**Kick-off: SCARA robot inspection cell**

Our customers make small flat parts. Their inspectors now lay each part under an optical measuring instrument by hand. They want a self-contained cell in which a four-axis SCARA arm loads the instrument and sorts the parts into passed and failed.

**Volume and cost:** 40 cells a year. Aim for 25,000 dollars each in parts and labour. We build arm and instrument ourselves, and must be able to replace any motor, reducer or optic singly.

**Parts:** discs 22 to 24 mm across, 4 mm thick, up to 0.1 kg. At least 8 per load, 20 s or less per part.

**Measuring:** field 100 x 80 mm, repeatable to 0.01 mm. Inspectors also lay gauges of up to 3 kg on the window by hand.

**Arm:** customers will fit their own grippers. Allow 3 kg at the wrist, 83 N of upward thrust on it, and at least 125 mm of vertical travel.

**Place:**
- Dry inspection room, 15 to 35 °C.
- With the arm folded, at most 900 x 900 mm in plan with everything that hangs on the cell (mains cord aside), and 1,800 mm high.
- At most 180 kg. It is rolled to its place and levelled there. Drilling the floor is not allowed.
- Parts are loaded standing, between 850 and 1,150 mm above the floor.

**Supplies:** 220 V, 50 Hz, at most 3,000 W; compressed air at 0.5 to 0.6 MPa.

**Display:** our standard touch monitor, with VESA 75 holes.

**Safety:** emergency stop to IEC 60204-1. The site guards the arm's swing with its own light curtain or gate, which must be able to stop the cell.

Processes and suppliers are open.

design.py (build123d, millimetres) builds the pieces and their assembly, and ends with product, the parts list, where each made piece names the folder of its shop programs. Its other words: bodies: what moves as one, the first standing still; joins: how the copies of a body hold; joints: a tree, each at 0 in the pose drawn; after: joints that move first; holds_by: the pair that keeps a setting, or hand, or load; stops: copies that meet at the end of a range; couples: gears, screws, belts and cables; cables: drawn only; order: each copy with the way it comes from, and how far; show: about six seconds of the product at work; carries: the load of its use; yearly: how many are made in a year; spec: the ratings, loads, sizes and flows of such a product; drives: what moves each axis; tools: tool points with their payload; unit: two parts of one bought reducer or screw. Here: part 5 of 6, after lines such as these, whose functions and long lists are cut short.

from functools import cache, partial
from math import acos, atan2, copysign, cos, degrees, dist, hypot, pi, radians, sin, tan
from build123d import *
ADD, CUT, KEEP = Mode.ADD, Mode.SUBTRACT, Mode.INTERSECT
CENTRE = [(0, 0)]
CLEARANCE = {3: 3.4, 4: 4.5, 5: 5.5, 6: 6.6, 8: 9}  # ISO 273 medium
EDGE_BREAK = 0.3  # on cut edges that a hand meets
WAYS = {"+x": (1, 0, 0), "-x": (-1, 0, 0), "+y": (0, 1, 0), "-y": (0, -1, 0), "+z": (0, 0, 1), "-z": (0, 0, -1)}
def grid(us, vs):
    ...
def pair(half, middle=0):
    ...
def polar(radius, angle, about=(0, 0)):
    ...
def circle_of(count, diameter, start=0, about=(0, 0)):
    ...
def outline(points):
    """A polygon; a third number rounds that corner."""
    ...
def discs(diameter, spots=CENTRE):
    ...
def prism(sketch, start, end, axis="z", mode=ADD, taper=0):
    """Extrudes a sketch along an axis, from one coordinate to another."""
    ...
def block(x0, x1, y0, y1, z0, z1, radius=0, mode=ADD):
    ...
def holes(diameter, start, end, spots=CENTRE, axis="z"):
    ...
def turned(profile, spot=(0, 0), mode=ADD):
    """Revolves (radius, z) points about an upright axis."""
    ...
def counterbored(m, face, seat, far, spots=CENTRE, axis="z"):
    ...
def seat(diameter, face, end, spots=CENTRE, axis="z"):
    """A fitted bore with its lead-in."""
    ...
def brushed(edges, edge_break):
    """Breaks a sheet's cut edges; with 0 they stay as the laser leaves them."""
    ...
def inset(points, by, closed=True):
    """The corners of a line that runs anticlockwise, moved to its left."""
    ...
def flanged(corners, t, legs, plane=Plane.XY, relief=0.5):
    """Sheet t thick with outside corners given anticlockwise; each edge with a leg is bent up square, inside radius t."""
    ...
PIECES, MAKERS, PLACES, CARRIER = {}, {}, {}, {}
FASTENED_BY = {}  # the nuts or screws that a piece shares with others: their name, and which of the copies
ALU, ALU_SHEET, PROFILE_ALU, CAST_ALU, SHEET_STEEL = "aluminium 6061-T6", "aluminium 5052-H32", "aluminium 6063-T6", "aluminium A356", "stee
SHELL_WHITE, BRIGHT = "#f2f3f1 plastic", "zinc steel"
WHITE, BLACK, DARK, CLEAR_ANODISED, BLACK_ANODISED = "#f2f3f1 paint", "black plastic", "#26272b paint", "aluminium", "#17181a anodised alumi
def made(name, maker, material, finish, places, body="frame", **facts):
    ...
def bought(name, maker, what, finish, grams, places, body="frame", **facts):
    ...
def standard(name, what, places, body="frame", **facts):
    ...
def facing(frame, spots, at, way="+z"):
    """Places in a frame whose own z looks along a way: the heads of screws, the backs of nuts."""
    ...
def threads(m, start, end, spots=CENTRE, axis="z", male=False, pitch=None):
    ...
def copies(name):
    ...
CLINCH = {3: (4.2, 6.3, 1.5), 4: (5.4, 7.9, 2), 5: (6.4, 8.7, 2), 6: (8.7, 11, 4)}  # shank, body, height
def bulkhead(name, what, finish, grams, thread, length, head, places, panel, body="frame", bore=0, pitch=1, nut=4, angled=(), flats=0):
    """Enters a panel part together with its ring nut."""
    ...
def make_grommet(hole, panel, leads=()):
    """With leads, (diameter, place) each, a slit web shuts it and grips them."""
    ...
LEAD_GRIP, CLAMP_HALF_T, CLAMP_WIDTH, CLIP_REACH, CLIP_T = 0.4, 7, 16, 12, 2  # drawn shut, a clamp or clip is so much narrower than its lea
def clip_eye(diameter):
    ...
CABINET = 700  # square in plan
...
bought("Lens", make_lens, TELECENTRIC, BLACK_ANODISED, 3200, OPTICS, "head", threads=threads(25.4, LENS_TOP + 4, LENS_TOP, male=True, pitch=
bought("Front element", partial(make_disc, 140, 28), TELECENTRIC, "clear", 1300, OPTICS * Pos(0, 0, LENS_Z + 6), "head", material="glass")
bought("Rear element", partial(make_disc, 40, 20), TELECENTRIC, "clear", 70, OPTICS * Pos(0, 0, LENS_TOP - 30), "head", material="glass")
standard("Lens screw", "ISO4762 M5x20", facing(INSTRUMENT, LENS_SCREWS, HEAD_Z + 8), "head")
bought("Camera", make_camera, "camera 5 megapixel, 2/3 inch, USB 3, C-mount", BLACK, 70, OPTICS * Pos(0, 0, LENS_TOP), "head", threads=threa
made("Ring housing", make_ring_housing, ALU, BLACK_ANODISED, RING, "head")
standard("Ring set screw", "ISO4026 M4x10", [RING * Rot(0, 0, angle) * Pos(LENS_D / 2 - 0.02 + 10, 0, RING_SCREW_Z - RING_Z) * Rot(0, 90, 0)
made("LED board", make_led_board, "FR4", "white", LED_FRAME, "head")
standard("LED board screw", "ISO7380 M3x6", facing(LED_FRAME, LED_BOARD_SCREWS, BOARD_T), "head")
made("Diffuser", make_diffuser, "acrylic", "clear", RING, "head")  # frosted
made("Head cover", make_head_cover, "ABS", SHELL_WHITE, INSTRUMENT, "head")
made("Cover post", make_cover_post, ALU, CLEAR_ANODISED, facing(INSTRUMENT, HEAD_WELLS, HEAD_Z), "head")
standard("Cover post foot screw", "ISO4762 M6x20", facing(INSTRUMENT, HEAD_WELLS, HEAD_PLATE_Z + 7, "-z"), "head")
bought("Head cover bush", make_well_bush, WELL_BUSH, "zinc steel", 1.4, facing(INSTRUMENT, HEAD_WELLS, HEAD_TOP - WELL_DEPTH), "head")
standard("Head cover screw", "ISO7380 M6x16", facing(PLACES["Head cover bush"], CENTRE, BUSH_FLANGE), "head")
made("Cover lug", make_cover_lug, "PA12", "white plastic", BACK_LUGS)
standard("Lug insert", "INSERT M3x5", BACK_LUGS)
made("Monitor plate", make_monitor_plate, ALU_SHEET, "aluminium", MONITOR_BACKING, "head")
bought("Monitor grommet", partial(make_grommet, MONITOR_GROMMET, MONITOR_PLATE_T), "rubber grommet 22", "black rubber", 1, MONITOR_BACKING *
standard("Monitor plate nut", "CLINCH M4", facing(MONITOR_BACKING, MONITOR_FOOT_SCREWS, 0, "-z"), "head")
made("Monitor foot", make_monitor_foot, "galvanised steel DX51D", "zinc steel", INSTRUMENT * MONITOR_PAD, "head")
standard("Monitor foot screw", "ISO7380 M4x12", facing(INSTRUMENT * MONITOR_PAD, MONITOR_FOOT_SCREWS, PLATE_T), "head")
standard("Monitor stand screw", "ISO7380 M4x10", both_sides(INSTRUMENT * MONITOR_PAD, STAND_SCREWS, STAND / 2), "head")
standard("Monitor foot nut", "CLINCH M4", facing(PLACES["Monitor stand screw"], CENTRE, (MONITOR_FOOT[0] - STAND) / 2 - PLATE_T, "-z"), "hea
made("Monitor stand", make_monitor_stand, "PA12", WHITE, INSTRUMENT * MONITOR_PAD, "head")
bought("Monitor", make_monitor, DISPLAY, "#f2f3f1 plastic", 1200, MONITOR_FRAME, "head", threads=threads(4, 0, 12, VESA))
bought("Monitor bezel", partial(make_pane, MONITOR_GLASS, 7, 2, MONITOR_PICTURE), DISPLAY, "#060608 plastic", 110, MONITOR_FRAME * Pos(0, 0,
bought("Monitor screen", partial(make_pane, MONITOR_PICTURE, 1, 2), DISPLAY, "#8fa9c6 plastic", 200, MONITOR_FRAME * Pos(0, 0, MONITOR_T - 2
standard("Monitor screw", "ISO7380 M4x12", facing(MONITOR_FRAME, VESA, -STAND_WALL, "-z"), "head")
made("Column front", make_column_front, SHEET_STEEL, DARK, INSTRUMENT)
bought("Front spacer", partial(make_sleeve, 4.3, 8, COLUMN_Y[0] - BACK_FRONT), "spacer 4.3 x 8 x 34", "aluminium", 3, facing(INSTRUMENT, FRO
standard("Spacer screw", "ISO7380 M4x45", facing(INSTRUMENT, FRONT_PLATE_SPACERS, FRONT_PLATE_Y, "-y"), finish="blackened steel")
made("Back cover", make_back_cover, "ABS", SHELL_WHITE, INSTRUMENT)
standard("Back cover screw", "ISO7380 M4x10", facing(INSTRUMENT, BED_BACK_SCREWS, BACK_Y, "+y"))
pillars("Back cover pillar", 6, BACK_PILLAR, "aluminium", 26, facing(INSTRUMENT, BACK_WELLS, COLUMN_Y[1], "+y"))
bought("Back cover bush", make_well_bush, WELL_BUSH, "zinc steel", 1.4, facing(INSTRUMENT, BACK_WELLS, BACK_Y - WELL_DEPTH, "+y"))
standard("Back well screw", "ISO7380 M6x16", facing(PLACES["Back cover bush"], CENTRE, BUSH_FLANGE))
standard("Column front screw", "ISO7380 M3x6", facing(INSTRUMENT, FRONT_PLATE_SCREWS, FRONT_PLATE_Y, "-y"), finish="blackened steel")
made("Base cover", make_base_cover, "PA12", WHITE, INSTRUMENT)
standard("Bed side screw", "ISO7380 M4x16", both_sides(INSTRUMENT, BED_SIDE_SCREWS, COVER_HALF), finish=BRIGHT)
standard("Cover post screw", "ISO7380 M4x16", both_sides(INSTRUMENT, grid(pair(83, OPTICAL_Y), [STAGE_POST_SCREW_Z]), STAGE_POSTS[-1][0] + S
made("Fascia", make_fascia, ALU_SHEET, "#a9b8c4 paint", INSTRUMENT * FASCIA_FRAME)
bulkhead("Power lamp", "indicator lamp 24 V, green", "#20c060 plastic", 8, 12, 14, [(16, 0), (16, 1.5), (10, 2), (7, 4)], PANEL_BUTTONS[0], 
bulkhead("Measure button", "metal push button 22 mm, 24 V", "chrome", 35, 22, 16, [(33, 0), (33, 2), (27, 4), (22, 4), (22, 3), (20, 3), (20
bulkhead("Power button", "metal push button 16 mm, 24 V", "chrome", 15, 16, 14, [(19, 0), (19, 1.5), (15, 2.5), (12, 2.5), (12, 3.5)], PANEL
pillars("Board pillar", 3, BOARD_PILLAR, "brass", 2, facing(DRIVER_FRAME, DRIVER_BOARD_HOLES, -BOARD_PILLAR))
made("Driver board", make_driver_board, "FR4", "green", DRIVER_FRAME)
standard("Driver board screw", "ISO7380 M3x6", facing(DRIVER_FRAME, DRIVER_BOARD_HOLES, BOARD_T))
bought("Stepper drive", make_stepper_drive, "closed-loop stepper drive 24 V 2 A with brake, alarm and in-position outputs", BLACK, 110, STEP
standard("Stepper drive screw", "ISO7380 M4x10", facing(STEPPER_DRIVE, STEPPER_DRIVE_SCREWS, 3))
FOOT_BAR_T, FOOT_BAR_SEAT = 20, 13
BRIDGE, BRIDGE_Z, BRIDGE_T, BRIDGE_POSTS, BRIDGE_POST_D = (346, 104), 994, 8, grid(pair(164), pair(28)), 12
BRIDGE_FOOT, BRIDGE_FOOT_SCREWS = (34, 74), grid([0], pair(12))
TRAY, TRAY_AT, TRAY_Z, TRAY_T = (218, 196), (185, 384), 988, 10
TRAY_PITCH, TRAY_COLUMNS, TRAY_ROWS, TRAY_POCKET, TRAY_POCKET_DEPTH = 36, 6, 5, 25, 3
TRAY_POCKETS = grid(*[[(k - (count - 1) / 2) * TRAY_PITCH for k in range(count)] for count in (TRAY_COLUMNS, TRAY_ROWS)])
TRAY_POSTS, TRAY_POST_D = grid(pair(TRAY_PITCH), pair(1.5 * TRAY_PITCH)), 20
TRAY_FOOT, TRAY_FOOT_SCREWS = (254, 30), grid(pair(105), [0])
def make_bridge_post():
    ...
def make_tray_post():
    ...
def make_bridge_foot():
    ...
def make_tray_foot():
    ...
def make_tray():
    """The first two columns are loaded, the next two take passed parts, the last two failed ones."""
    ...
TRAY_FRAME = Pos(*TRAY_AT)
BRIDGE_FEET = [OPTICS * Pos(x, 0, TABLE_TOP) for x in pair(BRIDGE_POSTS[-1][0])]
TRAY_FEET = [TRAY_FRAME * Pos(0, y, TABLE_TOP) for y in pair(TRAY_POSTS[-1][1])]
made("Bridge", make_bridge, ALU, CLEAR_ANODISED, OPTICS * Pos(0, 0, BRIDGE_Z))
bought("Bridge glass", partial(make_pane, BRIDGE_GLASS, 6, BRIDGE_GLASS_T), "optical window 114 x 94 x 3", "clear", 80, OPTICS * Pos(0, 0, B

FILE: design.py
made("Bridge post", make_bridge_post, ALU, CLEAR_ANODISED, facing(OPTICS, BRIDGE_POSTS, TABLE_TOP + FOOT_BAR_T))
made("Bridge foot", make_bridge_foot, ALU, CLEAR_ANODISED, BRIDGE_FEET)
standard("Bridge screw", "ISO10642 M6x20", facing(OPTICS, BRIDGE_POSTS, BRIDGE_Z + BRIDGE_T), finish=BRIGHT)
standard("Bridge post screw", "ISO4762 M6x25", facing(OPTICS, BRIDGE_POSTS, TABLE_TOP + FOOT_BAR_T - FOOT_BAR_SEAT, "-z"))
standard("Bridge foot screw", "ISO4762 M6x25", facing(BRIDGE_FEET, BRIDGE_FOOT_SCREWS, FOOT_BAR_SEAT))
made("Tray", make_tray, ALU, CLEAR_ANODISED, TRAY_FRAME * Pos(0, 0, TRAY_Z))
made("Tray post", make_tray_post, ALU, CLEAR_ANODISED, facing(TRAY_FRAME, TRAY_POSTS, TABLE_TOP + FOOT_BAR_T))
made("Tray foot", make_tray_foot, ALU, CLEAR_ANODISED, TRAY_FEET)
standard("Tray screw", "ISO10642 M6x20", facing(TRAY_FRAME, TRAY_POSTS, TRAY_Z + TRAY_T), finish=BRIGHT)
standard("Tray post screw", "ISO4762 M6x25", facing(TRAY_FRAME, TRAY_POSTS, TABLE_TOP + FOOT_BAR_T - FOOT_BAR_SEAT, "-z"))
standard("Tray foot screw", "ISO4762 M6x25", facing(TRAY_FEET, TRAY_FOOT_SCREWS, FOOT_BAR_SEAT))

# ---------------------------------------------------------------- Console (origin at the middle of its front edge, on the table)
CONSOLE_AT, CONSOLE_HALF, CONSOLE_DEPTH, CONSOLE_FRONT, CONSOLE_HEIGHT, CONSOLE_SLOPE = (186, 25), 130, 246, 84, 198, 28
CONSOLE_LEG, CONSOLE_SCREW_X, CONSOLE_FLOOR_LEG, CONSOLE_FLOOR_X, CONSOLE_HOLE = 20, 120, 36, 102, 3.8
CONSOLE_CREST = (CONSOLE_HEIGHT - CONSOLE_FRONT) / tan(radians(CONSOLE_SLOPE))
CONSOLE_SIDE_VIEW = [(CONSOLE_DEPTH, 0), (CONSOLE_DEPTH, CONSOLE_HEIGHT), (CONSOLE_CREST, CONSOLE_HEIGHT), (0, CONSOLE_FRONT), (0, 0)]
CONSOLE = Pos(*CONSOLE_AT, TABLE_TOP)
DESK = Pos(0, 0, CONSOLE_FRONT) * Rot(CONSOLE_SLOPE, 0, 0)  # y runs up the slope
FRONT_SCREWS_Z, DESK_SCREWS_Y, BACK_SCREWS_Z, CONSOLE_FLOOR_Y = (12, 62), (30, 220), (30, 170), (45, 200)
TOUCH_PANEL, TOUCH_PANEL_Y, TOUCH_CUTOUT, TOUCH_PICTURE, TOUCH_BEZEL_T, TOUCH_DEPTH = (198, 150), 149, (186, 138), (154, 90), 6, 30
BUTTONS, STOP_BUTTON_AT, BUTTON_HOLE = grid((-85, -34, 17), [34]), (76, 34), 22.3  # IEC 60947-5-1, 22 mm
TOUCH_CLAMP_X = TOUCH_CUTOUT[0] / 2 - 8


def make_console_face(edge_break=EDGE_BREAK):
    inner = inset(CONSOLE_SIDE_VIEW, PANEL_T, closed=False)
    section = [CONSOLE_SIDE_VIEW[0], *[(*p, 2 * PANEL_T) for p in CONSOLE_SIDE_VIEW[1:-1]], CONSOLE_SIDE_VIEW[-1], inner[-1], *[(*p, PANEL_T) for p in inner[-2:0:-1]], inner[0]]
    desk = Plane(DESK).offset(1)
    with BuildPart() as part:
        prism(outline(section), *pair(CONSOLE_HALF), "x")
        brushed([e for e in part.faces().filter_by(Axis.X).edges() if e.center().Z > 0.01], edge_break)
        holes(CONSOLE_HOLE, 0, PANEL_T, grid(pair(CONSOLE_SCREW_X), FRONT_SCREWS_Z), "y")
        holes(CONSOLE_HOLE, CONSOLE_DEPTH - PANEL_T, CONSOLE_DEPTH, grid(pair(CONSOLE_SCREW_X), BACK_SCREWS_Z), "y")
        for opening in (discs(CONSOLE_HOLE, grid(pair(CONSOLE_SCREW_X), DESK_SCREWS_Y)), discs(BUTTON_HOLE, BUTTONS + [STOP_BUTTON_AT]), window(TOUCH_CUTOUT, (0, TOUCH_PANEL_Y))):
            extrude(desk * opening, -PANEL_T - 2, mode=CUT)
    return part.part


def make_console_left_side():
    """In the console's coordinates; the face is screwed to its legs."""
    x, nut = -CONSOLE_SCREW_X, CLINCH[3][0]
    with BuildPart() as part:
        flanged(inset(CONSOLE_SIDE_VIEW, PANEL_T, closed=False), PANEL_T, [CONSOLE_LEG, 0, CONSOLE_LEG, CONSOLE_LEG, CONSOLE_FLOOR_LEG], Plane.YZ.offset(-CONSOLE_HALF))
        holes(nut, 0, 2 * PANEL_T, grid([x], FRONT_SCREWS_Z), "y")
        holes(nut, CONSOLE_DEPTH - 2 * PANEL_T, CONSOLE_DEPTH, grid([x], BACK_SCREWS_Z), "y")
        extrude(Plane(DESK) * discs(nut, grid([x], DESK_SCREWS_Y)), -2 * PANEL_T - 1, mode=CUT)
        holes(CLEARANCE[4] + 0.7, 0, PANEL_T, grid([-CONSOLE_FLOOR_X], CONSOLE_FLOOR_Y))
    return part.part


def make_console_right_side():
    with BuildPart() as part:
        add(mirror(make_console_left_side(), Plane.YZ, mode=Mode.PRIVATE))
    return part.part


def make_touch_panel():
    with BuildPart() as part:
        prism(window(TOUCH_PANEL, radius=3), 0, TOUCH_BEZEL_T)
        chamfer(part.edges().group_by(Axis.Z)[-1], 1.5)
        prism(window([size - 1 for size in TOUCH_CUTOUT]), -TOUCH_DEPTH, 0)
        prism(window(TOUCH_PICTURE), TOUCH_BEZEL_T - 2, TOUCH_BEZEL_T, mode=CUT)
        holes(4, -TOUCH_DEPTH, 10 - TOUCH_DEPTH, grid(pair(TOUCH_CLAMP_X), [0]))
    return part.part


def make_touch_clamp():
    """Screwed to the panel's back at the origin; its leg bears on the desk from behind"""
    with BuildPart() as part:
        prism(outline([(-7, 0), (9, 0), (9, TOUCH_DEPTH - PANEL_T), (12, TOUCH_DEPTH - PANEL_T), (12, -3), (-7, -3)]), -30, 30, "y")
        holes(CLEARANCE[4], -3, 0)
    return part.part


def make_stop_head():
    with BuildPart() as part:
        turned([(0, 10), (15, 10), (15, 20), (20, 22), (20, 29, 3), (0, 32)])
    return part.part


TOUCH_FRAME = CONSOLE * DESK * Pos(0, TOUCH_PANEL_Y)
TOUCH_CLAMPS = [TOUCH_FRAME * Rot(0, 0, turn) * Pos(TOUCH_CLAMP_X, 0, -TOUCH_DEPTH) for turn in (0, 180)]
made("Console face", make_console_face, SHEET_STEEL, WHITE, CONSOLE)
made("Console left side", make_console_left_side, SHEET_STEEL, WHITE, CONSOLE)
made("Console right side", make_console_right_side, SHEET_STEEL, WHITE, CONSOLE)
CONSOLE_SCREWS = [place for x in pair(CONSOLE_SCREW_X) for place in facing(CONSOLE, grid([x], FRONT_SCREWS_Z), 0, "-y") + facing(CONSOLE, grid([x], BACK_SCREWS_Z), CONSOLE_DEPTH, "+y")
                  + facing(CONSOLE * DESK, grid([x], DESK_SCREWS_Y), 0)]
standard("Console screw", "ISO7380 M3x6", CONSOLE_SCREWS, finish=BRIGHT)
standard("Console nut", "CLINCH M3", facing(CONSOLE_SCREWS, CENTRE, -2 * PANEL_T, "-z"))
standard("Console floor screw", "ISO4762 M4x10", facing(CONSOLE, grid(pair(CONSOLE_FLOOR_X), CONSOLE_FLOOR_Y), PANEL_T))
HMI = "touch panel 7 inch, 24 V 7 W, Ethernet"
bought("Touch panel", make_touch_panel, HMI, "#a9b6c2 plastic", 520, TOUCH_FRAME, threads=threads(4, -TOUCH_DEPTH, 10 - TOUCH_DEPTH, grid(pair(TOUCH_CLAMP_X), [0])))
bought("Touch screen", partial(make_pane, TOUCH_PICTURE, 1, 1.5), HMI, "#8ea6dc plastic", 50, TOUCH_FRAME * Pos(0, 0, TOUCH_BEZEL_T - 2))
bought("Touch panel clamp", make_touch_clamp, "panel mounting bracket", "zinc steel", 30, TOUCH_CLAMPS)
standard("Touch clamp screw", "ISO4762 M4x10", facing(TOUCH_CLAMPS, CENTRE, -3, "-z"))
BUTTON_BEZEL = [(30, 0), (30, 7), (28, 9), (25, 9), (25, 6)]
BUTTON_COLOURS = {"Start": "#17b586", "Stop": "#f0281e", "Reset": "#e6d820"}
for (name, colour), spot in zip(BUTTON_COLOURS.items(), BUTTONS):
    what = f"{name.lower()} push button 22 mm with contact block, 24 V"
    bulkhead(f"{name} button", what, "chrome", 40, 22, 40, BUTTON_BEZEL, facing(CONSOLE * DESK, [spot], 0), PANEL_T)
    bought(f"{name} cap", partial(make_disc, 25, 4), what, f"{colour} plastic", 2, facing(CONSOLE * DESK, [spot], 6))
MUSHROOM = "emergency stop switch 22 mm, latching, two break contacts"
bulkhead("Emergency stop", MUSHROOM, "chrome", 60, 22, 44, [(31, 0), (31, 10)], facing(CONSOLE * DESK, [STOP_BUTTON_AT], 0), PANEL_T)
bought("Emergency stop head", make_stop_head, MUSHROOM, "#f0281e plastic", 12, facing(CONSOLE * DESK, [STOP_BUTTON_AT], 0))

# ---------------------------------------------------------------- Table
TABLE_CORNERS = grid(pair(POST_X), (SLOT, CABINET - SLOT))
TABLE_SIDES, TABLE_SIDE_SEAT = circle_of(4, 2 * POST_X, -90, (0, CABINET / 2)), 8.5
GROMMET_HOLE = 44
ROBOT_GROMMET, CONSOLE_GROMMET, INSTRUMENT_GROMMET = (36, 632), (186, 170), (INSTRUMENT_X, BED_CABLE_AT[1])
GROMMETS = [ROBOT_GROMMET, CONSOLE_GROMMET, INSTRUMENT_GROMMET]
TABLE_DUCT_Y, TABLE_DUCT_LENGTH, TABLE_DUCT_HEIGHT, TABLE_DUCT_SCREWS = 405, 380, 40, [(-75, 0), (155, 0)]  # under the table, to the console
ROBOT_LEADS = [(10, (3, -10)), (8, (-1, 5)), (4, (13, 0)), (4, (9, 9))]  # power, signal, earth and vacuum: diameter and place in the grommet
INSTRUMENT_LEADS = [(4, (-7, -8)), (4, (7, -8)), (4, (0, -10)), (3, (0, 0)), (5, (-6, 8)), (6, (6, 8)), (4, (14, 2))]  # 24 V, the drive's 24 V, RS-485, head up, camera, monitor and the monitor's 24 V


def in_plan(*names):
    return [(place.position.X, place.position.Y) for name in names for place in PLACES[name]]


def make_table():
    with BuildPart() as part:
        block(*pair(CABINET / 2), 0, CABINET, 0, TABLE_T, 2)
        counterbored(8, TABLE_T, TABLE_T - 8.5, 0, TABLE_CORNERS)
        counterbored(6, TABLE_T, TABLE_SIDE_SEAT, 0, TABLE_SIDES)
        holes(8, 0, TABLE_T, in_plan("Riser bolt"))
        holes(CLEARANCE[8], 0, TABLE_T, in_plan("Instrument screw"))
        holes(6, 0, TABLE_T, in_plan("Bridge foot screw", "Tray foot screw"))
        holes(4, 0, TABLE_T, in_plan("Console floor screw") + [(screw.position.X, screw.position.Y) for screw in facing(PLACES["Table duct"], TABLE_DUCT_SCREWS, 0)])
        holes(5, 0, TABLE_T, [TABLE_EARTH_AT])
        seat(GROMMET_HOLE, TABLE_T, 0, GROMMETS)
    return part.part


made("Table", make_table, ALU, BLACK_ANODISED, Pos(0, 0, FRAME_TOP))
standard("Table screw", "ISO4762 M8x25", facing(WORLD, TABLE_CORNERS, TABLE_TOP - 8.5), finish="blackened steel")
standard("Table side screw", "ISO4762 M6x16", facing(WORLD, TABLE_SIDES, FRAME_TOP + TABLE_SIDE_SEAT), finish="blackened steel")
slot_nuts("Table nut", [side * Pos(0, SLOT, FRAME_TOP) * Rot(0, 0, 90) for side in SIDES])
ducts("Table duct", TABLE_DUCT_LENGTH, TABLE_DUCT_HEIGHT, TABLE_DUCT_SCREWS, Pos(CONSOLE_GROMMET[0], TABLE_DUCT_Y, FRAME_TOP) * Rot(0, 0, 90) * DOWN)
bought("Grommet", partial(make_grommet, GROMMET_HOLE, TABLE_T), "cable grommet 44", "black rubber", 8, facing(WORLD, [CONSOLE_GROMMET], TABLE_TOP), material="rubber")  # inside the console
for name, spot, leads in (("Robot seal", ROBOT_GROMMET, ROBOT_LEADS), ("Instrument seal", INSTRUMENT_GROMMET, INSTRUMENT_LEADS)):
    bought(name, partial(make_grommet, GROMMET_HOLE, TABLE_T, leads), f"slit cable entry seal 44 for {len(leads)} leads, IP54", "black rubber", 18, facing(WORLD, [spot], TABLE_TOP), material="rubber")

# ---------------------------------------------------------------- Copies, steps and cables by name
def each(*names):
    return [f"{name}-{k + 1}" for name in names for k in range(len(PLACES[name]))]


def spot_in(frame, *local):
    return [round(v, 3) for v in (frame * Pos(*local or (0, 0, 0))).position]


def way_in(frame, way):
    heading = (frame * Pos(*WAYS.get(way, way))).position - frame.position
    return [round(v, 6) + 0 for v in heading.normalized()]


def put(name, way="+z", travel=60, only=None, also=()):
    """Steps that bring copies in from a way in their own frames, one step for each way."""
    steps = {}
    for k, place in enumerate(PLACES[name]):
        if only is None or k in only:
            steps.setdefault(tuple(way_in(place, way)), []).extend(f"{n}-{k + 1}" for n in (name, *also))
    return [{"put": names, "from": list(heading), "travel": travel} for heading, names in steps.items()]


def steer(name, *moves, only=None):
    """Steps that bring each copy in along several moves, given outward in its own frame."""
    return [{"put": [f"{name}-{k + 1}"], "path": [spot_in(Pos(-place.position) * place, *move) for move in moves]} for k, place in enumerate(PLACES[name]) if only is None or k in only]


def screw_in(*names, only=None):
    """Screws, nuts and inserts, each along its own axis."""
    lengths = {name: PIECES[name]["bought"].partition("x")[2] for name in names}
    return [step for name in names for step in put(name, "+z", 6 + (float(lengths[name]) if lengths[name].isdigit() else 10), only)]


def twist_in(*names):
    """Hammer nuts drop through the slot's mouth and turn a quarter."""
    return [{"put": [f"{name}-{k + 1}"], "turn": {"at": spot_in(at), "axis": way_in(at, "+z"), "angle": 90}, "from": way_in(at, "+z"), "travel": 15} for name in names for k, at in enumerate(PLACES[name])]


def fasten(name, travel=16):
    fastener, which = FASTENED_BY[name]
    return put(fastener, "+z", travel, which)


def through_panel(*names):
    return [step for name in names for step in put(name, "+z", 70) + fasten(name, 60)]


def earth_stud(k):
    return screw_in("Earth nut", only=[k]) + put("Earth lug", only=[k]) + screw_in("Earth screw", only=[k])


def clamp_on(name, k=0):
    return put(name, "+z", only=[2 * k]) + put(name, "-z", only=[2 * k + 1]) + screw_in(name + " screw", only=[2 * k, 2 * k + 1])


def group(name, *steps):
    return [{"group": name, "steps": [step for some in steps for step in some]}]


def bring(name, way="+z", travel=300, frame=WORLD):
    return [{"put": ["@" + name], "from": way_in(frame, way), "travel": travel}]


def bring_round(name, frame, *moves):
    return [{"put": ["@" + name], "path": [spot_in(Pos(-frame.position) * frame, *move) for move in moves]}]


def wind_on(name):
    """An endless belt is laid round its pulleys while their plates are still loose"""
    return [{"put": each(name), "in_place": "wound"}]


def first(name):
    return PLACES[name][0]


def via(body, frame, *points):
    """Corners of a cable's way in a frame; with a fourth item, a point that it passes with that heading."""
    return [(body, Vector(spot_in(frame, *p[:3])), way_in(frame, p[3]) if len(p) > 3 else None) for p in points]


fixed = partial(via, "frame")


def cable(diameter, finish, *legs):
    """Each corner is rounded to four diameters where there is room."""
    points = [p for leg in legs for p in leg]
    through = []
    for k, (body, at, heading) in enumerate(points):
        sides = [(points[n][1] - at, 0.95 if points[n][2] or n in (0, len(points) - 1) else 0.495) for n in (k - 1, k + 1) if 0 <= n < len(points)]
        if heading or len(sides) == 1:
            through.append([body, spot_in(WORLD, *at), heading or way_in(WORLD, tuple(sides[0][0] * (-1 if k else 1)))])
            continue
        turn = radians((-sides[0][0]).get_angle(sides[1][0]))
        reach = min([max(4 * diameter * tan(turn / 2), 2)] + [side.length * share for side, share in sides])
        through += [[body, spot_in(WORLD, *(at + side.normalized() * reach)), way_in(WORLD, tuple(side * sense))] for (side, _), sense in zip(sides, (-1, 1))]
    return {"d": diameter, "finish": finish, "through": through}


def backward(way):
    return [(body, at, heading and [-v + 0 for v in heading]) for body, at, heading in way[::-1]]


def hanging(body, frame, start, end):
    """A loop that hangs half round from a leg that stands still to one that moves with a body."""
    middle, across = (Vector(start) + Vector(end)) / 2, (Vector(end) - Vector(start)) / 2
    down = Vector(0, 0, -across.length)
    points = [(*(middle - across * c + down * s), tuple(across * s + down * c)) for c, s in [polar(1, angle) for angle in (0, 30, 150, 180)]]
    return fixed(frame, *points[:2]) + via(body, frame, *points[2:])


LANE_PITCH, UNDER_DUCTS = 9, 175  # in the upright; the level at which leads cross the floor to the lowest duct


def wire(diameter, finish, start, end, lane=0):
    """Two ways out of the ducts, joined inside them; from one duct to another it takes a lane of the upright."""
    inside = [at - Vector(heading) * max(3.5 * diameter, 15) for _, at, heading in (start[0], end[0]) if heading]
    if abs(inside[0].Z - inside[-1].Z) > DUCT_WIDTH:
        inside[1:1] = [Vector(UPRIGHT_AT[0] + LANE_PITCH * (lane % 3 - 1), BACKPLANE.position.Y - LANE_PITCH * (1 + lane // 3), at.Z) for at in inside]
    return cable(diameter, finish, backward(start), fixed(WORLD, *map(tuple, inside)), end)


def slot(duct, side, x, depth, lean=0):
    """Out of a cross duct by a slot in its upper (side 1) or lower (side -1) wall."""
    return fixed(BACKPLANE, (x, DUCT_Z[duct] + side * DUCT_WIDTH / 2, depth, (0, side, lean)))


def slot_at(x):
    return DUCT_PITCH * round(x / DUCT_PITCH)


def terminal(unit, n, side):
    """Out of a duct to the n-th terminal from the middle of a unit's upper (side 1) or lower (side -1) row; to the 230 V units, through a slot of their cover."""
    _, _, height, *_, rail, middle = DIN_UNITS[unit]
    x, depth, heading = middle + n * TERMINAL_PITCH, DIN_HEIGHT + TERMINAL_TIERS[n % 3], (0, -side, 0)
    in_slot = slot_at(x) + (x - slot_at(x)) / 3
    past_cover = [(in_slot, side * (MAINS_COVER[1] / 2 - EDGE_TRIM), depth, heading)] * (unit in MAINS_UNITS)
    return slot(rail + (side > 0), -side, in_slot, depth) + fixed(DIN_RAILS[rail], *past_cover, (x, side * height / 2, depth, heading))


def link(diameter, out, *ends):
    """Between two terminals under the mains cover, in front of the units."""
    a, b = [fixed(first(unit), *[(n * TERMINAL_PITCH, side * (DIN_UNITS[unit][2] / 2 - 6), z) for z in (0.7 * DIN_UNITS[unit][3], out)]) for unit, n, side in ends]
    return cable(diameter, MAINS, a, b[::-1])


def under_duct(x, depth, height=UNDER_DUCTS):
    """Down out of the lowest duct to a height."""
    return slot(0, -1, x, depth) + fixed(BACKPLANE, (x, height, depth))


def socket(name, k):
    """Into the k-th socket at the back of a unit on the floor."""
    width, depth, height = {"Controller": CONTROLLER, "Computer": COMPUTER}[name]
    return fixed(first(name), *[(20 - width // 2 + 30 * k, depth / 2 + y, height - 25) for y in (50, 12)])


def floor_unit(name, k):
    """Out of the lowest duct to a socket."""
    x, depth = min(slot_at(socket(name, k)[0][1].X), DUCT_X + DUCT_LENGTH / 2 - DUCT_PITCH / 2), 46 + LANE_PITCH * (k % 3)
    return under_duct(x, depth) + fixed(BACKPLANE, (x, UNDER_DUCTS, depth + 70)) + socket(name, k)


def to_lug(stud, corner):
    """From a corner in a stud's own frame onto the rim of its lug."""
    return fixed(stud, corner, (*polar(5, degrees(atan2(corner[1], corner[0]))), corner[2]))


def through_clips(body, diameter, places, heading):
    x, z = clip_eye(diameter)
    return [p for place in places for p in via(body, place, (x, 0, z, heading))]


def door_earth(k):
    """Clipped along the floor, and in a slack loop to a front door."""
    side, low = (-1, 1)[k], FLOOR_LEVEL + clip_eye(4)[1]
    return (under_duct(side * 200, 36, low) + fixed(WORLD, (side * FLOOR_LEAD_X, 560, low)) + through_clips("frame", 4, PLACES["Floor clip"][2 * k:2 * k + 2], (0, -side, 0))
            + via(DOORS[k], WORLD, (side * FLOOR_LEAD_X, 80, low + 4), (side * 130, 80, low + 4), (side * 130, 60, low + 55)) + via(DOORS[k], DOOR_EARTHS[k], (-70, 0, 25), (-25, 0, 2.5), (-6, 0, 2)))

def door_loop(k, rise):
    """Out of the middle duct's end, down through the clamp on the plate, round a hanging loop, and up through the clamp on the side door to a height over it."""
    x = DOOR_LEADS[k][1]
    legs = [(*spot_in(clamp, x, 0, 0)[:2], DOOR_LOOP_Z) for clamp in (PLATE_CLAMP, DOOR_CLAMP)]
    return (fixed(PLATE_CLAMP, (x, DUCT_Z[1] + x - PLATE_CLAMP_AT[1], 0), (x, 0, 0, "-y")) + hanging("side door", WORLD, *legs)
            + via("side door", DOOR_CLAMP, (x, 0, 0, "-y"), (x, -rise, 0)))


def to_breaker(k, row, side):
    """Along a row of the door's clips, and into the breaker from above (side 1) or below (side -1)."""
    height = DOOR_CLIPS_Z[row] + side * CLIP_REACH
    return (door_loop(k, height - DOOR_CLAMP_AT[1]) + through_clips("side door", 7, DOOR_CLIPS[2 * row:2 * row + 2], (0, -side, 0))
            + via("side door", BREAKER, (0, 30, height - BREAKER_AT[1]), (0, 30, side * BREAKER_SHROUD)))


def up_through(grommet, u, v):
    """Out of the top duct and up through a seal in the table."""
    depth = BACKPLANE.position.Y - ROBOT_GROMMET[1]
    return slot(2, 1, slot_at(grommet[0] + 2 * u), depth - v, (ROBOT_GROMMET[1] - grommet[1]) / 40) + fixed(WORLD, (grommet[0] + u, grommet[1] + v, FRAME_TOP - 3, "+z"))


def along_table(k, x, y):
    """Out of the top duct, and through the duct under the table to a spot."""
    lane, depth, height = slot_at(CONSOLE_GROMMET[0]) + DUCT_PITCH * (k % 2), 38 + 8 * (k // 2), FRAME_TOP - 10 - 6 * (k // 2)
    return slot(2, 1, lane, depth) + fixed(BACKPLANE, (lane, height, depth)) + fixed(WORLD, (lane, TABLE_DUCT_Y - TABLE_DUCT_LENGTH / 2, height), (x, y, height))


def conduit_way(u=0, v=0, corner=None):
    """The arch from deck to forearm, or a line (u, v) off its middle, which then turns a corner under the fitting."""
    way = (fixed(ARCH, (u, v, DECK_Z + PLATE_T + 8, "+z"), (u + 1, v, 260, (0.04, 0, 1)), (38 + 0.9 * u, v, 405 - 0.45 * u, (0.5, 0, 0.87))) + via("arm", ARCH, (232, v, 533 - u, "+x"))
           + via("forearm", ARCH_END * SWIVEL, (-u, v, 12, "-z")))
    return fixed(ARCH, (u, v, DECK_Z - 22)) + way + via("forearm", ARCH_END, (-u, v, 9, "-z"), (-u, v, corner - USER_TOP)) if corner else way


def harness(lead, finish, start, corner, *ends):
    """From the connector plate up through the conduit and down into the forearm."""
    diameter, offset = HARNESS[lead]
    return cable(diameter, finish, fixed(BASE, (BASE_BACK + 8, *start), (-72, *start), (-72, offset[1], 118)), conduit_way(*offset, corner=corner), via("forearm", FOREARM, *ends))


def to_base(k, finish, start, lane, *legs):
    """Up through the table beside the riser."""
    diameter, (u, v) = ROBOT_LEADS[k]
    return wire(diameter, finish, start, sum(legs, up_through(ROBOT_GROMMET, u, v) + fixed(WORLD, (ROBOT_GROMMET[0] + u, ROBOT_GROMMET[1] + v, TABLE_TOP + 60))), lane)


def to_console(k, diameter, start, offset, spot, depth, lane=0):
    """Up through the table to the back of something on the console's desk."""
    x, y = shifted([CONSOLE_GROMMET], offset)[0]
    return wire(diameter, SIGNAL, start, along_table(k, x, y) + fixed(WORLD, (x, y, TABLE_TOP + 40)) + fixed(CONSOLE * DESK, (*spot, -depth - 25), (*spot, -depth)), lane)


def to_instrument(k, start, way, lane=0):
    """Up through table and bed, behind the column."""
    diameter, offset = INSTRUMENT_LEADS[k]
    return wire(diameter, SIGNAL, start, up_through(INSTRUMENT_GROMMET, *offset) + way, lane)


def through_column(k, *ends):
    u, v = INSTRUMENT_LEADS[k][1]
    return fixed(INSTRUMENT, (u, BED_CABLE_AT[1] + v, COLUMN_CABLE_AT[1] + v / 3), (u, COLUMN_Y[0] - 15, COLUMN_CABLE_AT[1] + v / 3), *ends)


def up_to_head(k, rise, *ends):
    """Up behind the column, through the clamp and down through it again, round a hanging loop that takes up the stroke, and through the column's slot and the carriage."""
    (u, v), x, crest = HEAD_LEADS[k][1], LOOP_X[k], LOOP_CLAMP_Z + CLAMP_WIDTH / 2 + abs(RISE_X[k] - LOOP_X[k]) / 2
    leg, z = LOOP_Y - 2 * LOOP_R, CARRIAGE_CABLE_AT[1] + v
    return (fixed(INSTRUMENT, (rise[0], BED_CABLE_AT[1] + rise[1], 975), (RISE_X[k], LOOP_Y, 1075), (RISE_X[k], LOOP_Y, crest), (x, LOOP_Y, crest))
            + hanging("head", INSTRUMENT, (x, LOOP_Y, LOOP_Z), (x, leg, LOOP_Z)) + via("head", INSTRUMENT, (x, leg, z), (u, FOCUS_Y, z), (u, 400, z), *ends))


def to_monitor(k, lead, across):
    return up_to_head(k, INSTRUMENT_LEADS[lead][1], (6, 340, 1370 + across), (60, 250, MONITOR_Z + across)) + via("head", INSTRUMENT * MONITOR_PAD, (0, across, -50), (0, across, MONITOR_STAND))


def reach(spot, heading, **others):
    """The joint angles that bring the cup over a spot, with the tool bar at a heading."""
    x, y = [quill - shoulder for quill, shoulder in zip(polar(-TOOL_OFFSET, heading, spot), ROBOT_AT)]
    elbow = -acos((x * x + y * y - LINK_1 ** 2 - LINK_2 ** 2) / (2 * LINK_1 * LINK_2))
    shoulder = degrees(atan2(y, x) - atan2(LINK_2 * sin(elbow), LINK_1 + LINK_2 * cos(elbow))) - SHOULDER_POSE
    elbow = degrees(elbow) - ELBOW_POSE
    return {"shoulder": round(shoulder, 2), "elbow": round(elbow, 2), "roll": round(heading - TOOL_HEADING - shoulder - elbow, 2), **others}


MAINS, SIGNAL, LEAD, EARTH, AIR = "black rubber", "grey rubber", "#2050b0 plastic", "#7fb520 plastic", "#d5dade plastic"
POCKETS, ON_STAGE = shifted(TRAY_POCKETS, TRAY_AT), (INSTRUMENT_X, OPTICAL_Y)
PART_T, WORKING_DISTANCE, CLEAR_OF_TRAY, HEAD_UP = 4, 120, 60, FOCUS_UP - OVERTRAVEL
CUP_LIP, MEASURED = first("Suction cup").position.Z, BRIDGE_Z + BRIDGE_T + PART_T
PICK, PLACE, IN_FOCUS = TRAY_Z + TRAY_T - TRAY_POCKET_DEPTH + PART_T - CUP_LIP, MEASURED - CUP_LIP, MEASURED + WORKING_DISTANCE - LENS_Z


if __name__ == "__main__":
    assembly = Compound(children=[
        *copies("Post"),  # Post
        *copies("Rail"),  # Rail
        *copies("Mullion"),  # Mullion
        *copies("Anchor"),  # Anchor
        *copies("Anchor screw"),  # Anchor screw
        *copies("Caster plate"),  # Caster plate
        *copies("Caster plate screw"),  # Caster plate screw
        *copies("Caster plate nut"),  # Caster plate nut
        *copies("Caster top"),  # Caster top
        *copies("Caster body"),  # Caster body
        *copies("Caster wheel"),  # Caster wheel
        *copies("Caster pad"),  # Caster pad
        *copies("Caster thumbwheel"),  # Caster thumbwheel
        *copies("Caster bolt"),  # Caster bolt
        *copies("Front door"),  # Front door
        *copies("Side door"),  # Side door
        *copies("Door pocket"),  # Door pocket
        *copies("Rear panel"),  # Rear panel
        *copies("Left panel"),  # Left panel
        *copies("Panel screw"),  # Panel screw
        *copies("Panel nut"),  # Panel nut
        *copies("Hinge frame leaf"),  # Hinge frame leaf
        *copies("Hinge door leaf"),  # Hinge door leaf
        *copies("Hinge frame screw"),  # Hinge frame screw
        *copies("Hinge nut"),  # Hinge nut
        *copies("Hinge door screw"),  # Hinge door screw
        *copies("Door clinch nut"),  # Door clinch nut
        *copies("Pull"),  # Pull
        *copies("Pull cap"),  # Pull cap
        *copies("Catch"),  # Catch
        *copies("Door stop"),  # Door stop
        *copies("Catch screw"),  # Catch screw
        *copies("Catch nut"),  # Catch nut
        *copies("Breaker"),  # Breaker
        *copies("Breaker handle"),  # Breaker handle
        *copies("Breaker screw"),  # Breaker screw
        *copies("Fan"),  # Fan
        *copies("Grille"),  # Grille
        *copies("Fan screw"),  # Fan screw
        *copies("Inlet screw"),  # Inlet screw
        *copies("Regulator"),  # Regulator
        *copies("Regulator dial"),  # Regulator dial
        *copies("Regulator screw"),  # Regulator screw
        *copies("Pocket union"),  # Pocket union
        *copies("Ring nut M12"),  # Ring nut M12
        *copies("Floor"),  # Floor
        *copies("Floor screw"),  # Floor screw
        *copies("Floor nut"),  # Floor nut
        *copies("Floor clinch nut"),  # Floor clinch nut
        *copies("Floor clip"),  # Floor clip
        *copies("Clip screw"),  # Clip screw
        *copies("Controller"),  # Controller
        *copies("Computer"),  # Computer
        *copies("Unit screw"),  # Unit screw
        *copies("Holster"),  # Holster
        *copies("Holster screw"),  # Holster screw
        *copies("Holster nut"),  # Holster nut
        *copies("Pendant"),  # Pendant
        *copies("Pendant socket"),  # Pendant socket
        *copies("Ring nut M23"),  # Ring nut M23
        *copies("Guard socket"),  # Guard socket
        *copies("Mounting standoff"),  # Mounting standoff
        *copies("Mounting plate"),  # Mounting plate
        *copies("Mounting screw"),  # Mounting screw
        *copies("DIN rail nut"),  # DIN rail nut
        *copies("Duct nut"),  # Duct nut
        *copies("Cross duct"),  # Cross duct
        *copies("Cross duct lid"),  # Cross duct lid
        *copies("Duct screw"),  # Duct screw
        *copies("Upright duct"),  # Upright duct
        *copies("Upright duct lid"),  # Upright duct lid
        *copies("DIN rail"),  # DIN rail
        *copies("DIN rail screw"),  # DIN rail screw
        *copies("Mains terminals"),  # Mains terminals
        *copies("Mains filter"),  # Mains filter
        *copies("Contactor"),  # Contactor
        *copies("Second contactor"),  # Second contactor
        *copies("Power supply"),  # Power supply
        *copies("Safety relay"),  # Safety relay
        *copies("Low voltage terminals"),  # Low voltage terminals
        *copies("Vacuum ejector"),  # Vacuum ejector
        *copies("Earth bar"),  # Earth bar
        *copies("PLC"),  # PLC
        *copies("Network switch"),  # Network switch
        *copies("Mains pillar nut"),  # Mains pillar nut
        *copies("Mains pillar"),  # Mains pillar
        *copies("Mains cover"),  # Mains cover
        *copies("Edge trim"),  # Edge trim
        *copies("Mains cover screw"),  # Mains cover screw
        *copies("Mains gland"),  # Mains gland
        *copies("Ring nut M20"),  # Ring nut M20
        *copies("Mains plug"),  # Mains plug
        *copies("Clamp pillar nut"),  # Clamp pillar nut
        *copies("Clamp pillar"),  # Clamp pillar
        *copies("Door stud"),  # Door stud
        *copies("Door lead clamp"),  # Door lead clamp
        *copies("Door lead clamp screw"),  # Door lead clamp screw
        *copies("Door clip"),  # Door clip
        *copies("Riser foot"),  # Riser foot
        *copies("Riser tube"),  # Riser tube
        *copies("Riser top"),  # Riser top
        *copies("Riser bolt"),  # Riser bolt
        *copies("Foot dowel"),  # Foot dowel
        *copies("Base"),  # Base
        *copies("Foot bolt"),  # Foot bolt
        *copies("Collar screw"),  # Collar screw
        *copies("Motor adapter"),  # Motor adapter
        *copies("Adapter screw"),  # Adapter screw
        *copies("J1 stator"),  # J1 stator
        *copies("J1 rotor"),  # J1 rotor
        *copies("J1 encoder"),  # J1 encoder
        *copies("J1 shaft seal"),  # J1 shaft seal
        *copies("J1 motor screw"),  # J1 motor screw
        *copies("Pilot O-ring"),  # Pilot O-ring
        *copies("J1 circular spline"),  # J1 circular spline
        *copies("J1 flexspline"),  # J1 flexspline
        *copies("J1 wave generator"),  # J1 wave generator
        *copies("J1 wave screw"),  # J1 wave screw
        *copies("J1 O-ring"),  # J1 O-ring
        *copies("J1 reducer screw"),  # J1 reducer screw
        *copies("Stop spacer"),  # Stop spacer
        *copies("Base stop"),  # Base stop
        *copies("Deck plate"),  # Deck plate
        *copies("Deck screw"),  # Deck screw
        *copies("Base conduit fitting"),  # Base conduit fitting
        *copies("Ring nut M36"),  # Ring nut M36
        *copies("Connector plate"),  # Connector plate
        *copies("Connector plate screw"),  # Connector plate screw
        *copies("Power socket"),  # Power socket
        *copies("Signal socket"),  # Signal socket
        *copies("Base union"),  # Base union
        *copies("Base user socket"),  # Base user socket
        *copies("Battery standoff"),  # Battery standoff
        *copies("Battery board"),  # Battery board
        *copies("Battery board screw"),  # Battery board screw
        *copies("Frame earth nut"),  # Frame earth nut
        *copies("Frame earth lug"),  # Frame earth lug
        *copies("Frame earth screw"),  # Frame earth screw
        *copies("Earth nut"),  # Earth nut
        *copies("Earth lug"),  # Earth lug
        *copies("Earth screw"),  # Earth screw
        *copies("Door earth lug"),  # Door earth lug
        *copies("Door earth nut"),  # Door earth nut
        *copies("Table earth lug"),  # Table earth lug
        *copies("Table earth screw"),  # Table earth screw
        *copies("Controller earth lug"),  # Controller earth lug
        *copies("Controller earth screw"),  # Controller earth screw
        *copies("First arm"),  # First arm
        *copies("J1 output screw"),  # J1 output screw
        *copies("J2 output screw"),  # J2 output screw
        *copies("Arm cap"),  # Arm cap
        *copies("Arm cap screw"),  # Arm cap screw
        *copies("Arm stop"),  # Arm stop
        *copies("Arm buffer"),  # Arm buffer
        *copies("Elbow stop"),  # Elbow stop
        *copies("Forearm"),  # Forearm
        *copies("J2 stator"),  # J2 stator
        *copies("J2 rotor"),  # J2 rotor
        *copies("J2 encoder"),  # J2 encoder
        *copies("J2 shaft seal"),  # J2 shaft seal
        *copies("J2 motor screw"),  # J2 motor screw
        *copies("J2 circular spline"),  # J2 circular spline
        *copies("J2 flexspline"),  # J2 flexspline
        *copies("J2 wave generator"),  # J2 wave generator
        *copies("J2 wave screw"),  # J2 wave screw
        *copies("J2 O-ring"),  # J2 O-ring
        *copies("J2 reducer screw"),  # J2 reducer screw
        *copies("Forearm earth lug"),  # Forearm earth lug
        *copies("Forearm earth screw"),  # Forearm earth screw
        *copies("Forearm stop"),  # Forearm stop
        *copies("Forearm buffer"),  # Forearm buffer
        *copies("Quill"),  # Quill
        *copies("Spline nut ring"),  # Spline nut ring
        *copies("Spline nut"),  # Spline nut
        *copies("Screw nut ring"),  # Screw nut ring
        *copies("Screw nut"),  # Screw nut
        *copies("Spline ring screw"),  # Spline ring screw
        *copies("Screw ring screw"),  # Screw ring screw
        *copies("Roll pulley"),  # Roll pulley
        *copies("Roll pulley screw"),  # Roll pulley screw
        *copies("Lift pulley"),  # Lift pulley
        *copies("Lift pulley screw"),  # Lift pulley screw
        *copies("Stop sleeve"),  # Stop sleeve
        *copies("Lower buffer"),  # Lower buffer
        *copies("Upper buffer"),  # Upper buffer
        *copies("Nut dowel"),  # Nut dowel
        *copies("Nut plate"),  # Nut plate
        *copies("Nut plate screw"),  # Nut plate screw
        *copies("Bearing plate"),  # Bearing plate
        *copies("Bearing plate screw"),  # Bearing plate screw
        *copies("Bearing outer ring"),  # Bearing outer ring
        *copies("Bearing inner ring"),  # Bearing inner ring
        *copies("Preload washer"),  # Preload washer
        *copies("Bearing spacer"),  # Bearing spacer
        *copies("Layshaft shim"),  # Layshaft shim
        *copies("Layshaft"),  # Layshaft
        *copies("Layshaft pulley"),  # Layshaft pulley
        *copies("Layshaft pulley screw"),  # Layshaft pulley screw
        *copies("Layshaft nut"),  # Layshaft nut
        *copies("Layshaft pinion"),  # Layshaft pinion
        *copies("Layshaft pinion screw"),  # Layshaft pinion screw
        *copies("Lift motor plate"),  # Lift motor plate
        *copies("Roll motor plate"),  # Roll motor plate
        *copies("Lift plate screw"),  # Lift plate screw
        *copies("Roll plate screw"),  # Roll plate screw
        *copies("J3 stator"),  # J3 stator
        *copies("J3 rotor"),  # J3 rotor
        *copies("J3 encoder"),  # J3 encoder
        *copies("J3 brake"),  # J3 brake
        *copies("J3 motor screw"),  # J3 motor screw
        *copies("J4 stator"),  # J4 stator
        *copies("J4 rotor"),  # J4 rotor
        *copies("J4 encoder"),  # J4 encoder
        *copies("J4 motor screw"),  # J4 motor screw
        *copies("J3 pinion"),  # J3 pinion
        *copies("J3 pinion screw"),  # J3 pinion screw
        *copies("J4 pinion"),  # J4 pinion
        *copies("J4 pinion screw"),  # J4 pinion screw
        *copies("Lift belt"),  # Lift belt
        *copies("First roll belt"),  # First roll belt
        *copies("Second roll belt"),  # Second roll belt
        *copies("Upper collar"),  # Upper collar
        *copies("Upper collar screw"),  # Upper collar screw
        *copies("Lower collar"),  # Lower collar
        *copies("Lower collar screw"),  # Lower collar screw
        *copies("Forearm cover"),  # Forearm cover
        *copies("Cover screw"),  # Cover screw
        *copies("User plate pillar"),  # User plate pillar
        *copies("User plate"),  # User plate
        *copies("User plate screw"),  # User plate screw
        *copies("Tie post"),  # Tie post
        *copies("Tie plate"),  # Tie plate
        *copies("Tie plate screw"),  # Tie plate screw
        *copies("Forearm conduit fitting"),  # Forearm conduit fitting
        *copies("Conduit seal"),  # Conduit seal
        *copies("User union"),  # User union
        *copies("Union ring"),  # Union ring
        *copies("Run lamp"),  # Run lamp
        *copies("Brake release"),  # Brake release
        *copies("User socket"),  # User socket
        *copies("Spline cover"),  # Spline cover
        *copies("Spline cover screw"),  # Spline cover screw
        *copies("Tool bar"),  # Tool bar
        *copies("Tool bar screw"),  # Tool bar screw
        *copies("Tool set screw"),  # Tool set screw
        *copies("Cup stem"),  # Cup stem
        *copies("Stem nut"),  # Stem nut
        *copies("Suction cup"),  # Suction cup
        *copies("Line filter"),  # Line filter
        *copies("Filter ring"),  # Filter ring
        *copies("Bed"),  # Bed
        *copies("Levelling foot"),  # Levelling foot
        *copies("Instrument screw"),  # Instrument screw
        *copies("Foot lock nut"),  # Foot lock nut
        *copies("Stage post"),  # Stage post
        *copies("Bed screw"),  # Bed screw
        *copies("Stage plate"),  # Stage plate
        *copies("Stage screw"),  # Stage screw
        *copies("Stage glass"),  # Stage glass
        *copies("Stage shroud"),  # Stage shroud
        *copies("Stage shroud screw"),  # Stage shroud screw
        *copies("Backlight"),  # Backlight
        *copies("Backlight lens"),  # Backlight lens
        *copies("Backlight shim"),  # Backlight shim
        *copies("Backlight screw"),  # Backlight screw
        *copies("Column"),  # Column
        *copies("Column bolt"),  # Column bolt
        *copies("Column dowel"),  # Column dowel
        *copies("Gusset"),  # Gusset
        *copies("Gusset screw"),  # Gusset screw
        *copies("Guide rail"),  # Guide rail
        *copies("Guide block"),  # Guide block
        *copies("Guide screw"),  # Guide screw
        *copies("Carriage"),  # Carriage
        *copies("Block screw"),  # Block screw
        *copies("Carriage screw"),  # Carriage screw
        *copies("Head dowel"),  # Head dowel
        *copies("Carriage grommet"),  # Carriage grommet
        *copies("Loop pillar"),  # Loop pillar
        *copies("Loop clamp"),  # Loop clamp
        *copies("Loop clamp screw"),  # Loop clamp screw
        *copies("Nut block"),  # Nut block
        *copies("Nut block screw"),  # Nut block screw
        *copies("Focus nut"),  # Focus nut
        *copies("Focus screw"),  # Focus screw
        *copies("Focus nut screw"),  # Focus nut screw
        *copies("Screw support"),  # Screw support
        *copies("Support bearing"),  # Support bearing
        *copies("Focus bracket"),  # Focus bracket
        *copies("Column back screw"),  # Column back screw
        *copies("Focus stator"),  # Focus stator
        *copies("Focus rotor"),  # Focus rotor
        *copies("Focus motor screw"),  # Focus motor screw
        *copies("Coupling"),  # Coupling
        *copies("Coupling screw"),  # Coupling screw
        *copies("Home sensor"),  # Home sensor
        *copies("Sensor nut"),  # Sensor nut
        *copies("Head plate"),  # Head plate
        *copies("Head bracket"),  # Head bracket
        *copies("Bracket screw"),  # Bracket screw
        *copies("Shroud strip"),  # Shroud strip
        *copies("Strip screw"),  # Strip screw
        *copies("Head shroud"),  # Head shroud
        *copies("Shroud screw"),  # Shroud screw
        *copies("Ring socket"),  # Ring socket
        *copies("Ring nut M8"),  # Ring nut M8
        *copies("Lens"),  # Lens
        *copies("Front element"),  # Front element
        *copies("Rear element"),  # Rear element
        *copies("Lens screw"),  # Lens screw
        *copies("Camera"),  # Camera
        *copies("Ring housing"),  # Ring housing
        *copies("Ring set screw"),  # Ring set screw
        *copies("LED board"),  # LED board
        *copies("LED board screw"),  # LED board screw
        *copies("Diffuser"),  # Diffuser
        *copies("Head cover"),  # Head cover
        *copies("Cover post"),  # Cover post
        *copies("Cover post foot screw"),  # Cover post foot screw
        *copies("Head cover bush"),  # Head cover bush
        *copies("Head cover screw"),  # Head cover screw
        *copies("Cover lug"),  # Cover lug
        *copies("Lug insert"),  # Lug insert
        *copies("Monitor plate"),  # Monitor plate
        *copies("Monitor grommet"),  # Monitor grommet
        *copies("Monitor plate nut"),  # Monitor plate nut
        *copies("Monitor foot"),  # Monitor foot
        *copies("Monitor foot screw"),  # Monitor foot screw
        *copies("Monitor stand screw"),  # Monitor stand screw
        *copies("Monitor foot nut"),  # Monitor foot nut
        *copies("Monitor stand"),  # Monitor stand
        *copies("Monitor"),  # Monitor
        *copies("Monitor bezel"),  # Monitor bezel
        *copies("Monitor screen"),  # Monitor screen
        *copies("Monitor screw"),  # Monitor screw
        *copies("Column front"),  # Column front
        *copies("Front spacer"),  # Front spacer
        *copies("Spacer screw"),  # Spacer screw
        *copies("Back cover"),  # Back cover
        *copies("Back cover screw"),  # Back cover screw
        *copies("Back cover pillar"),  # Back cover pillar
        *copies("Back cover bush"),  # Back cover bush
        *copies("Back well screw"),  # Back well screw
        *copies("Column front screw"),  # Column front screw
        *copies("Base cover"),  # Base cover
        *copies("Bed side screw"),  # Bed side screw
        *copies("Cover post screw"),  # Cover post screw
        *copies("Fascia"),  # Fascia
        *copies("Power lamp"),  # Power lamp
        *copies("Measure button"),  # Measure button
        *copies("Ring nut M22"),  # Ring nut M22
        *copies("Power button"),  # Power button
        *copies("Ring nut M16"),  # Ring nut M16
        *copies("Board pillar"),  # Board pillar
        *copies("Driver board"),  # Driver board
        *copies("Driver board screw"),  # Driver board screw
        *copies("Stepper drive"),  # Stepper drive
        *copies("Stepper drive screw"),  # Stepper drive screw
        *copies("Bridge"),  # Bridge
        *copies("Bridge glass"),  # Bridge glass
        *copies("Bridge post"),  # Bridge post
        *copies("Bridge foot"),  # Bridge foot
        *copies("Bridge screw"),  # Bridge screw
        *copies("Bridge post screw"),  # Bridge post screw
        *copies("Bridge foot screw"),  # Bridge foot screw
        *copies("Tray"),  # Tray
        *copies("Tray post"),  # Tray post
        *copies("Tray foot"),  # Tray foot
        *copies("Tray screw"),  # Tray screw
        *copies("Tray post screw"),  # Tray post screw
        *copies("Tray foot screw"),  # Tray foot screw
        *copies("Console face"),  # Console face
        *copies("Console left side"),  # Console left side
        *copies("Console right side"),  # Console right side
        *copies("Console screw"),  # Console screw
        *copies("Console nut"),  # Console nut
        *copies("Console floor screw"),  # Console floor screw
        *copies("Touch panel"),  # Touch panel
        *copies("Touch screen"),  # Touch screen
        *copies("Touch panel clamp"),  # Touch panel clamp
        *copies("Touch clamp screw"),  # Touch clamp screw
        *copies("Start button"),  # Start button
        *copies("Start cap"),  # Start cap
        *copies("Stop button"),  # Stop button
        *copies("Stop cap"),  # Stop cap
        *copies("Reset button"),  # Reset button
        *copies("Reset cap"),  # Reset cap
        *copies("Emergency stop"),  # Emergency stop
        *copies("Emergency stop head"),  # Emergency stop head
        *copies("Table"),  # Table
        *copies("Table screw"),  # Table screw
        *copies("Table side screw"),  # Table side screw
        *copies("Table nut"),  # Table nut
        *copies("Table duct"),  # Table duct
        *copies("Table duct lid"),  # Table duct lid
        *copies("Grommet"),  # Grommet
        *copies("Robot seal"),  # Robot seal
        *copies("Instrument seal"),  # Instrument seal
    ])

product = {
    "name": "SCARA measuring cell",
    "yearly": 40,

    "pieces": PIECES,
    "bodies": {body: [f"{name}-{k + 1}" for name, bodies in CARRIER.items() for k, carrier in enumerate(bodies) if carrier == body]
               for body in ["frame", "arm", "forearm", "spindle", "quill", "screw nut", "layshaft", "J1 rotor", "J2 rotor", "J3 rotor", "J4 rotor", "head", "focus screw", *DOORS]},
    "joins": [
        *[[nut, door, "press"] for nut, door in zip(each("Door clinch nut"), [door for door in each("Front door", "Side door") for _ in range(4)])],
        *[[pull, door, "snap"] for pull, door in zip(each("Pull"), each("Front door", "Side door"))],
        ["Door pocket-1", "Side door-1", "weld"],  # TIG stitches from behind
        *[[nut, "Floor-1", "press"] for nut in each("Floor clinch nut")],
        *[[nut, "Rear panel-1", "press"] for nut in each("Mounting standoff")],
        *[[nut, sheet, "press"] for nut, sheet in zip(each("Earth nut"), each("Rear panel", "Door pocket", "Connector plate", "Left panel", "Floor", "User plate", "Mains cover"))],
        *[[nut, "Mounting plate-1", "press"] for nut in each("DIN rail nut", "Duct nut", "Mains pillar nut", "Clamp pillar nut")],
        *[[lid, duct, "snap"] for name in ("Cross duct", "Upright duct", "Table duct") for lid, duct in zip(each(name + " lid"), each(name))],
        *[[trim, "Mains cover-1", "clamp"] for trim in each("Edge trim")],
        *[[stud, "Side door-1", "weld"] for stud in each("Door stud")],  # shot on by capacitor discharge, which leaves no mark outside
        *[[nut, "Left panel-1", "press"] for nut in each("Holster nut")],
        *[[nut, f"Console {side} side-1", "press"] for nut, side in zip(each("Console nut"), ["left"] * 6 + ["right"] * 6)],
        *[[f"{unit}-1", f"DIN rail-{facts[6] + 1}", "snap"] for unit, facts in DIN_UNITS.items()],
        ["Pendant-1", "Holster-1", "rests"],
        *[[grommet, "Table-1", "snap"] for grommet in each("Grommet", "Robot seal", "Instrument seal")], ["Carriage grommet-1", "Carriage-1", "snap"],
        *[["Riser tube-1", plate, "weld"] for plate in each("Riser foot", "Riser top")],  # MIG fillets
        *[[dowel, seat_of, "press"] for name, seat_of in (("Foot", "Riser top-1"), ("Nut", "Forearm-1"), ("Column", "Bed-1"), ("Head", "Carriage-1")) for dowel in each(f"{name} dowel")],
        *[[standoff, "Connector plate-1", "press"] for standoff in each("Battery standoff")],
        *[[f"{name} buffer-1", f"{name} stop-1", "press"] for name in ("Arm", "Forearm")], ["Lower buffer-1", "Stop sleeve-1", "glue"], ["Upper buffer-1", "Spline nut-1", "glue"],
        ["Bearing outer ring-1", "Bearing plate-1", "glue"],  # retaining compound
        ["Conduit seal-1", "Forearm conduit fitting-1", "press"], ["Monitor grommet-1", "Monitor plate-1", "snap"],
        *[[clamp, "Quill-1", "clamp"] for clamp in each("Upper collar", "Lower collar", "Tool bar")],
        ["Suction cup-1", "Cup stem-1", "snap"], ["Filter ring-1", "Line filter-1", "press"],
        *[[collet, union, "press"] for collet, union in zip(each("Union ring"), each("User union"))],
        *[[f"{name} cap-1", f"{name} button-1", "press"] for name in BUTTON_COLOURS], ["Touch screen-1", "Touch panel-1", "glue"],
        *[[post, "User plate-1", "press"] for post in each("Tie post")],
        *[[insert, lug, "press"] for insert, lug in zip(each("Lug insert"), each("Cover lug"))],  # knurled, and melted in
        *[[nut, f"{sheet}-1", "press"] for sheet in ("Monitor plate", "Monitor foot") for nut in each(f"{sheet} nut")],
        ["Stage glass-1", "Stage plate-1", "glue"], ["Bridge glass-1", "Bridge-1", "glue"], ["Diffuser-1", "Ring housing-1", "glue"],
        ["Fascia-1", "Base cover-1", "clamp"],  # by its three buttons
    ],
    "joints": [  # the arm has its own full ranges; zones in the controller keep it off the instrument, the tray and its own base
        {"name": "shoulder", "type": "hinge", "on": "frame", "moves": "arm", "at": spot_in(BASE, 0, 0, ARM_Z), "axis": [0, 0, 1], "range": list(pair(SHOULDER_LIMIT, -SHOULDER_POSE))},
        {"name": "elbow", "type": "hinge", "on": "arm", "moves": "forearm", "at": spot_in(FOREARM_FOOT, 0, 0, -20), "axis": [0, 0, 1], "range": list(pair(ELBOW_LIMIT, -ELBOW_POSE))},
        {"name": "roll", "type": "hinge", "on": "forearm", "moves": "spindle", "at": spot_in(SPLINE_RING), "axis": [0, 0, 1], "range": [-360, 360]},
        {"name": "lift", "type": "slide", "on": "spindle", "moves": "quill", "at": spot_in(SPLINE_RING), "axis": [0, 0, 1], "range": [LIFT_UP - LIFT_STROKE - OVERTRAVEL, LIFT_UP + OVERTRAVEL],  # from buffer to buffer; the controller keeps to the stroke
         "after": {"shoulder": CLEAR_OF_TRAY}},  # the whole stroke is free beside the tray
        {"name": "screw nut", "type": "hinge", "on": "forearm", "moves": "screw nut", "at": spot_in(SCREW_RING), "axis": [0, 0, 1]},
        {"name": "layshaft", "type": "hinge", "on": "forearm", "moves": "layshaft", "at": spot_in(LAYSHAFT, 0, 0, BEARING_PLATE_Z + BEARING_PLATE_T / 2), "axis": [0, 0, 1]},
        *[{"name": f"{axis} rotor", "type": "hinge", "on": CARRIER[f"{axis} stator"][0], "moves": f"{axis} rotor", "at": spot_in(first(f"{axis} stator")), "axis": [0, 0, 1]} for axis in SERVOS],
        {"name": "focus", "type": "slide", "on": "frame", "moves": "head", "at": spot_in(FOCUS, 0, 0, sum(BLOCKS_Z) / 2), "axis": [0, 0, 1], "range": [-FOCUS_DOWN, FOCUS_UP]},
        {"name": "focus screw", "type": "hinge", "on": "frame", "moves": "focus screw", "at": spot_in(SUPPORTS[0]), "axis": [0, 0, 1]},
        *[{"name": door, "type": "hinge", "on": "frame", "moves": door, "at": spot_in(HINGES[2 * k], 0, -KNUCKLE / 2, 0), "axis": way_in(HINGES[2 * k], "+z"), "range": [0, 165], "holds_by": "hand"}
          for k, door in enumerate(DOORS)],  # a magnet holds each door shut, and it swings freely once open
    ],
    "stops": [
        {"joint": "lift", "at": LIFT_UP + OVERTRAVEL, "between": ["Lower collar-1", "Upper buffer-1"]},
        {"joint": "lift", "at": LIFT_UP - LIFT_STROKE - OVERTRAVEL, "between": ["Upper collar-1", "Lower buffer-1"]},
        {"joint": "focus", "at": -FOCUS_DOWN, "between": ["Focus nut-1", "Screw support-1"]},
        {"joint": "focus", "at": FOCUS_UP, "between": ["Nut block-1", "Screw support-2"]},
        *[{"joint": door, "at": 0, "between": [leaf, catch]} for door, leaf, catch in zip(DOORS, each("Front door", "Side door"), each("Catch"))],
    ],
    "couples": [
        {"follows": "J1 rotor", "drive": "shoulder", "ratio": -REDUCER_RATIO, "between": ["J1 wave generator-1", "J1 flexspline-1"], "unit": True},
        {"follows": "J2 rotor", "drive": "elbow", "ratio": REDUCER_RATIO, "between": ["J2 wave generator-1", "J2 flexspline-1"], "unit": True},
        {"follows": "screw nut", "drive": "lift", "ratio": -360 / QUILL_LEAD, "between": ["Screw nut-1", "Quill-1"], "unit": True},  # the controller also turns it with the roll, to keep the height
        {"follows": "J3 rotor", "drive": "screw nut", "between": ["J3 pinion-1", "Lift pulley-1"], "belt": "Lift belt-1"},
        {"follows": "layshaft", "drive": "roll", "between": ["Layshaft pinion-1", "Roll pulley-1"], "belt": "Second roll belt-1"},
        {"follows": "J4 rotor", "drive": "layshaft", "between": ["J4 pinion-1", "Layshaft pulley-1"], "belt": "First roll belt-1"},
        {"follows": "focus screw", "drive": "focus", "ratio": -360 / FOCUS_LEAD, "between": ["Focus screw-1", "Focus nut-1"], "unit": True},
    ],
    "drives": [  # J1 and J2 are rated by their reducers, J3 and J4 by their motors; the drive holds the peak of J4 to 0.6 of what its second belt bears
        # These are the arm's own ratings. On this free-standing cabinet the controller's safety function holds J1 and J2 each to 240 deg/s, and their ramps to 750 deg/s2:
        # both together, with 3 kg and in the worst pose, they then tilt it by 152 N m, against 320 N m that hold it down on wheels swivelled inward
        {"joint": "shoulder", "by": ["J1 stator-1", "J1 rotor-1"], "rated": 25, "peak": 56, "speed": 720},
        {"joint": "elbow", "by": ["J2 stator-1", "J2 rotor-1"], "rated": 16, "peak": 34, "speed": 720},
        {"joint": "lift", "by": ["J3 stator-1", "J3 rotor-1"], "rated": 120, "peak": 360, "speed": 1100, "brake": True, "with": "roll"},
        {"joint": "roll", "by": ["J4 stator-1", "J4 rotor-1"], "rated": 3.1, "peak": 5.2, "speed": 2000},
        {"joint": "focus", "by": ["Focus stator-1", "Focus rotor-1"], "rated": 500, "peak": 650, "speed": 30, "brake": True},
    ],
    "tools": [{"on": "Quill-1", "at": spot_in(TOOL, 0, 0, QUILL_Z), "payload_kg": 3}],  # at the quill; out at the cup, 0.01 kg m2 about the roll allows parts of 0.18 kg
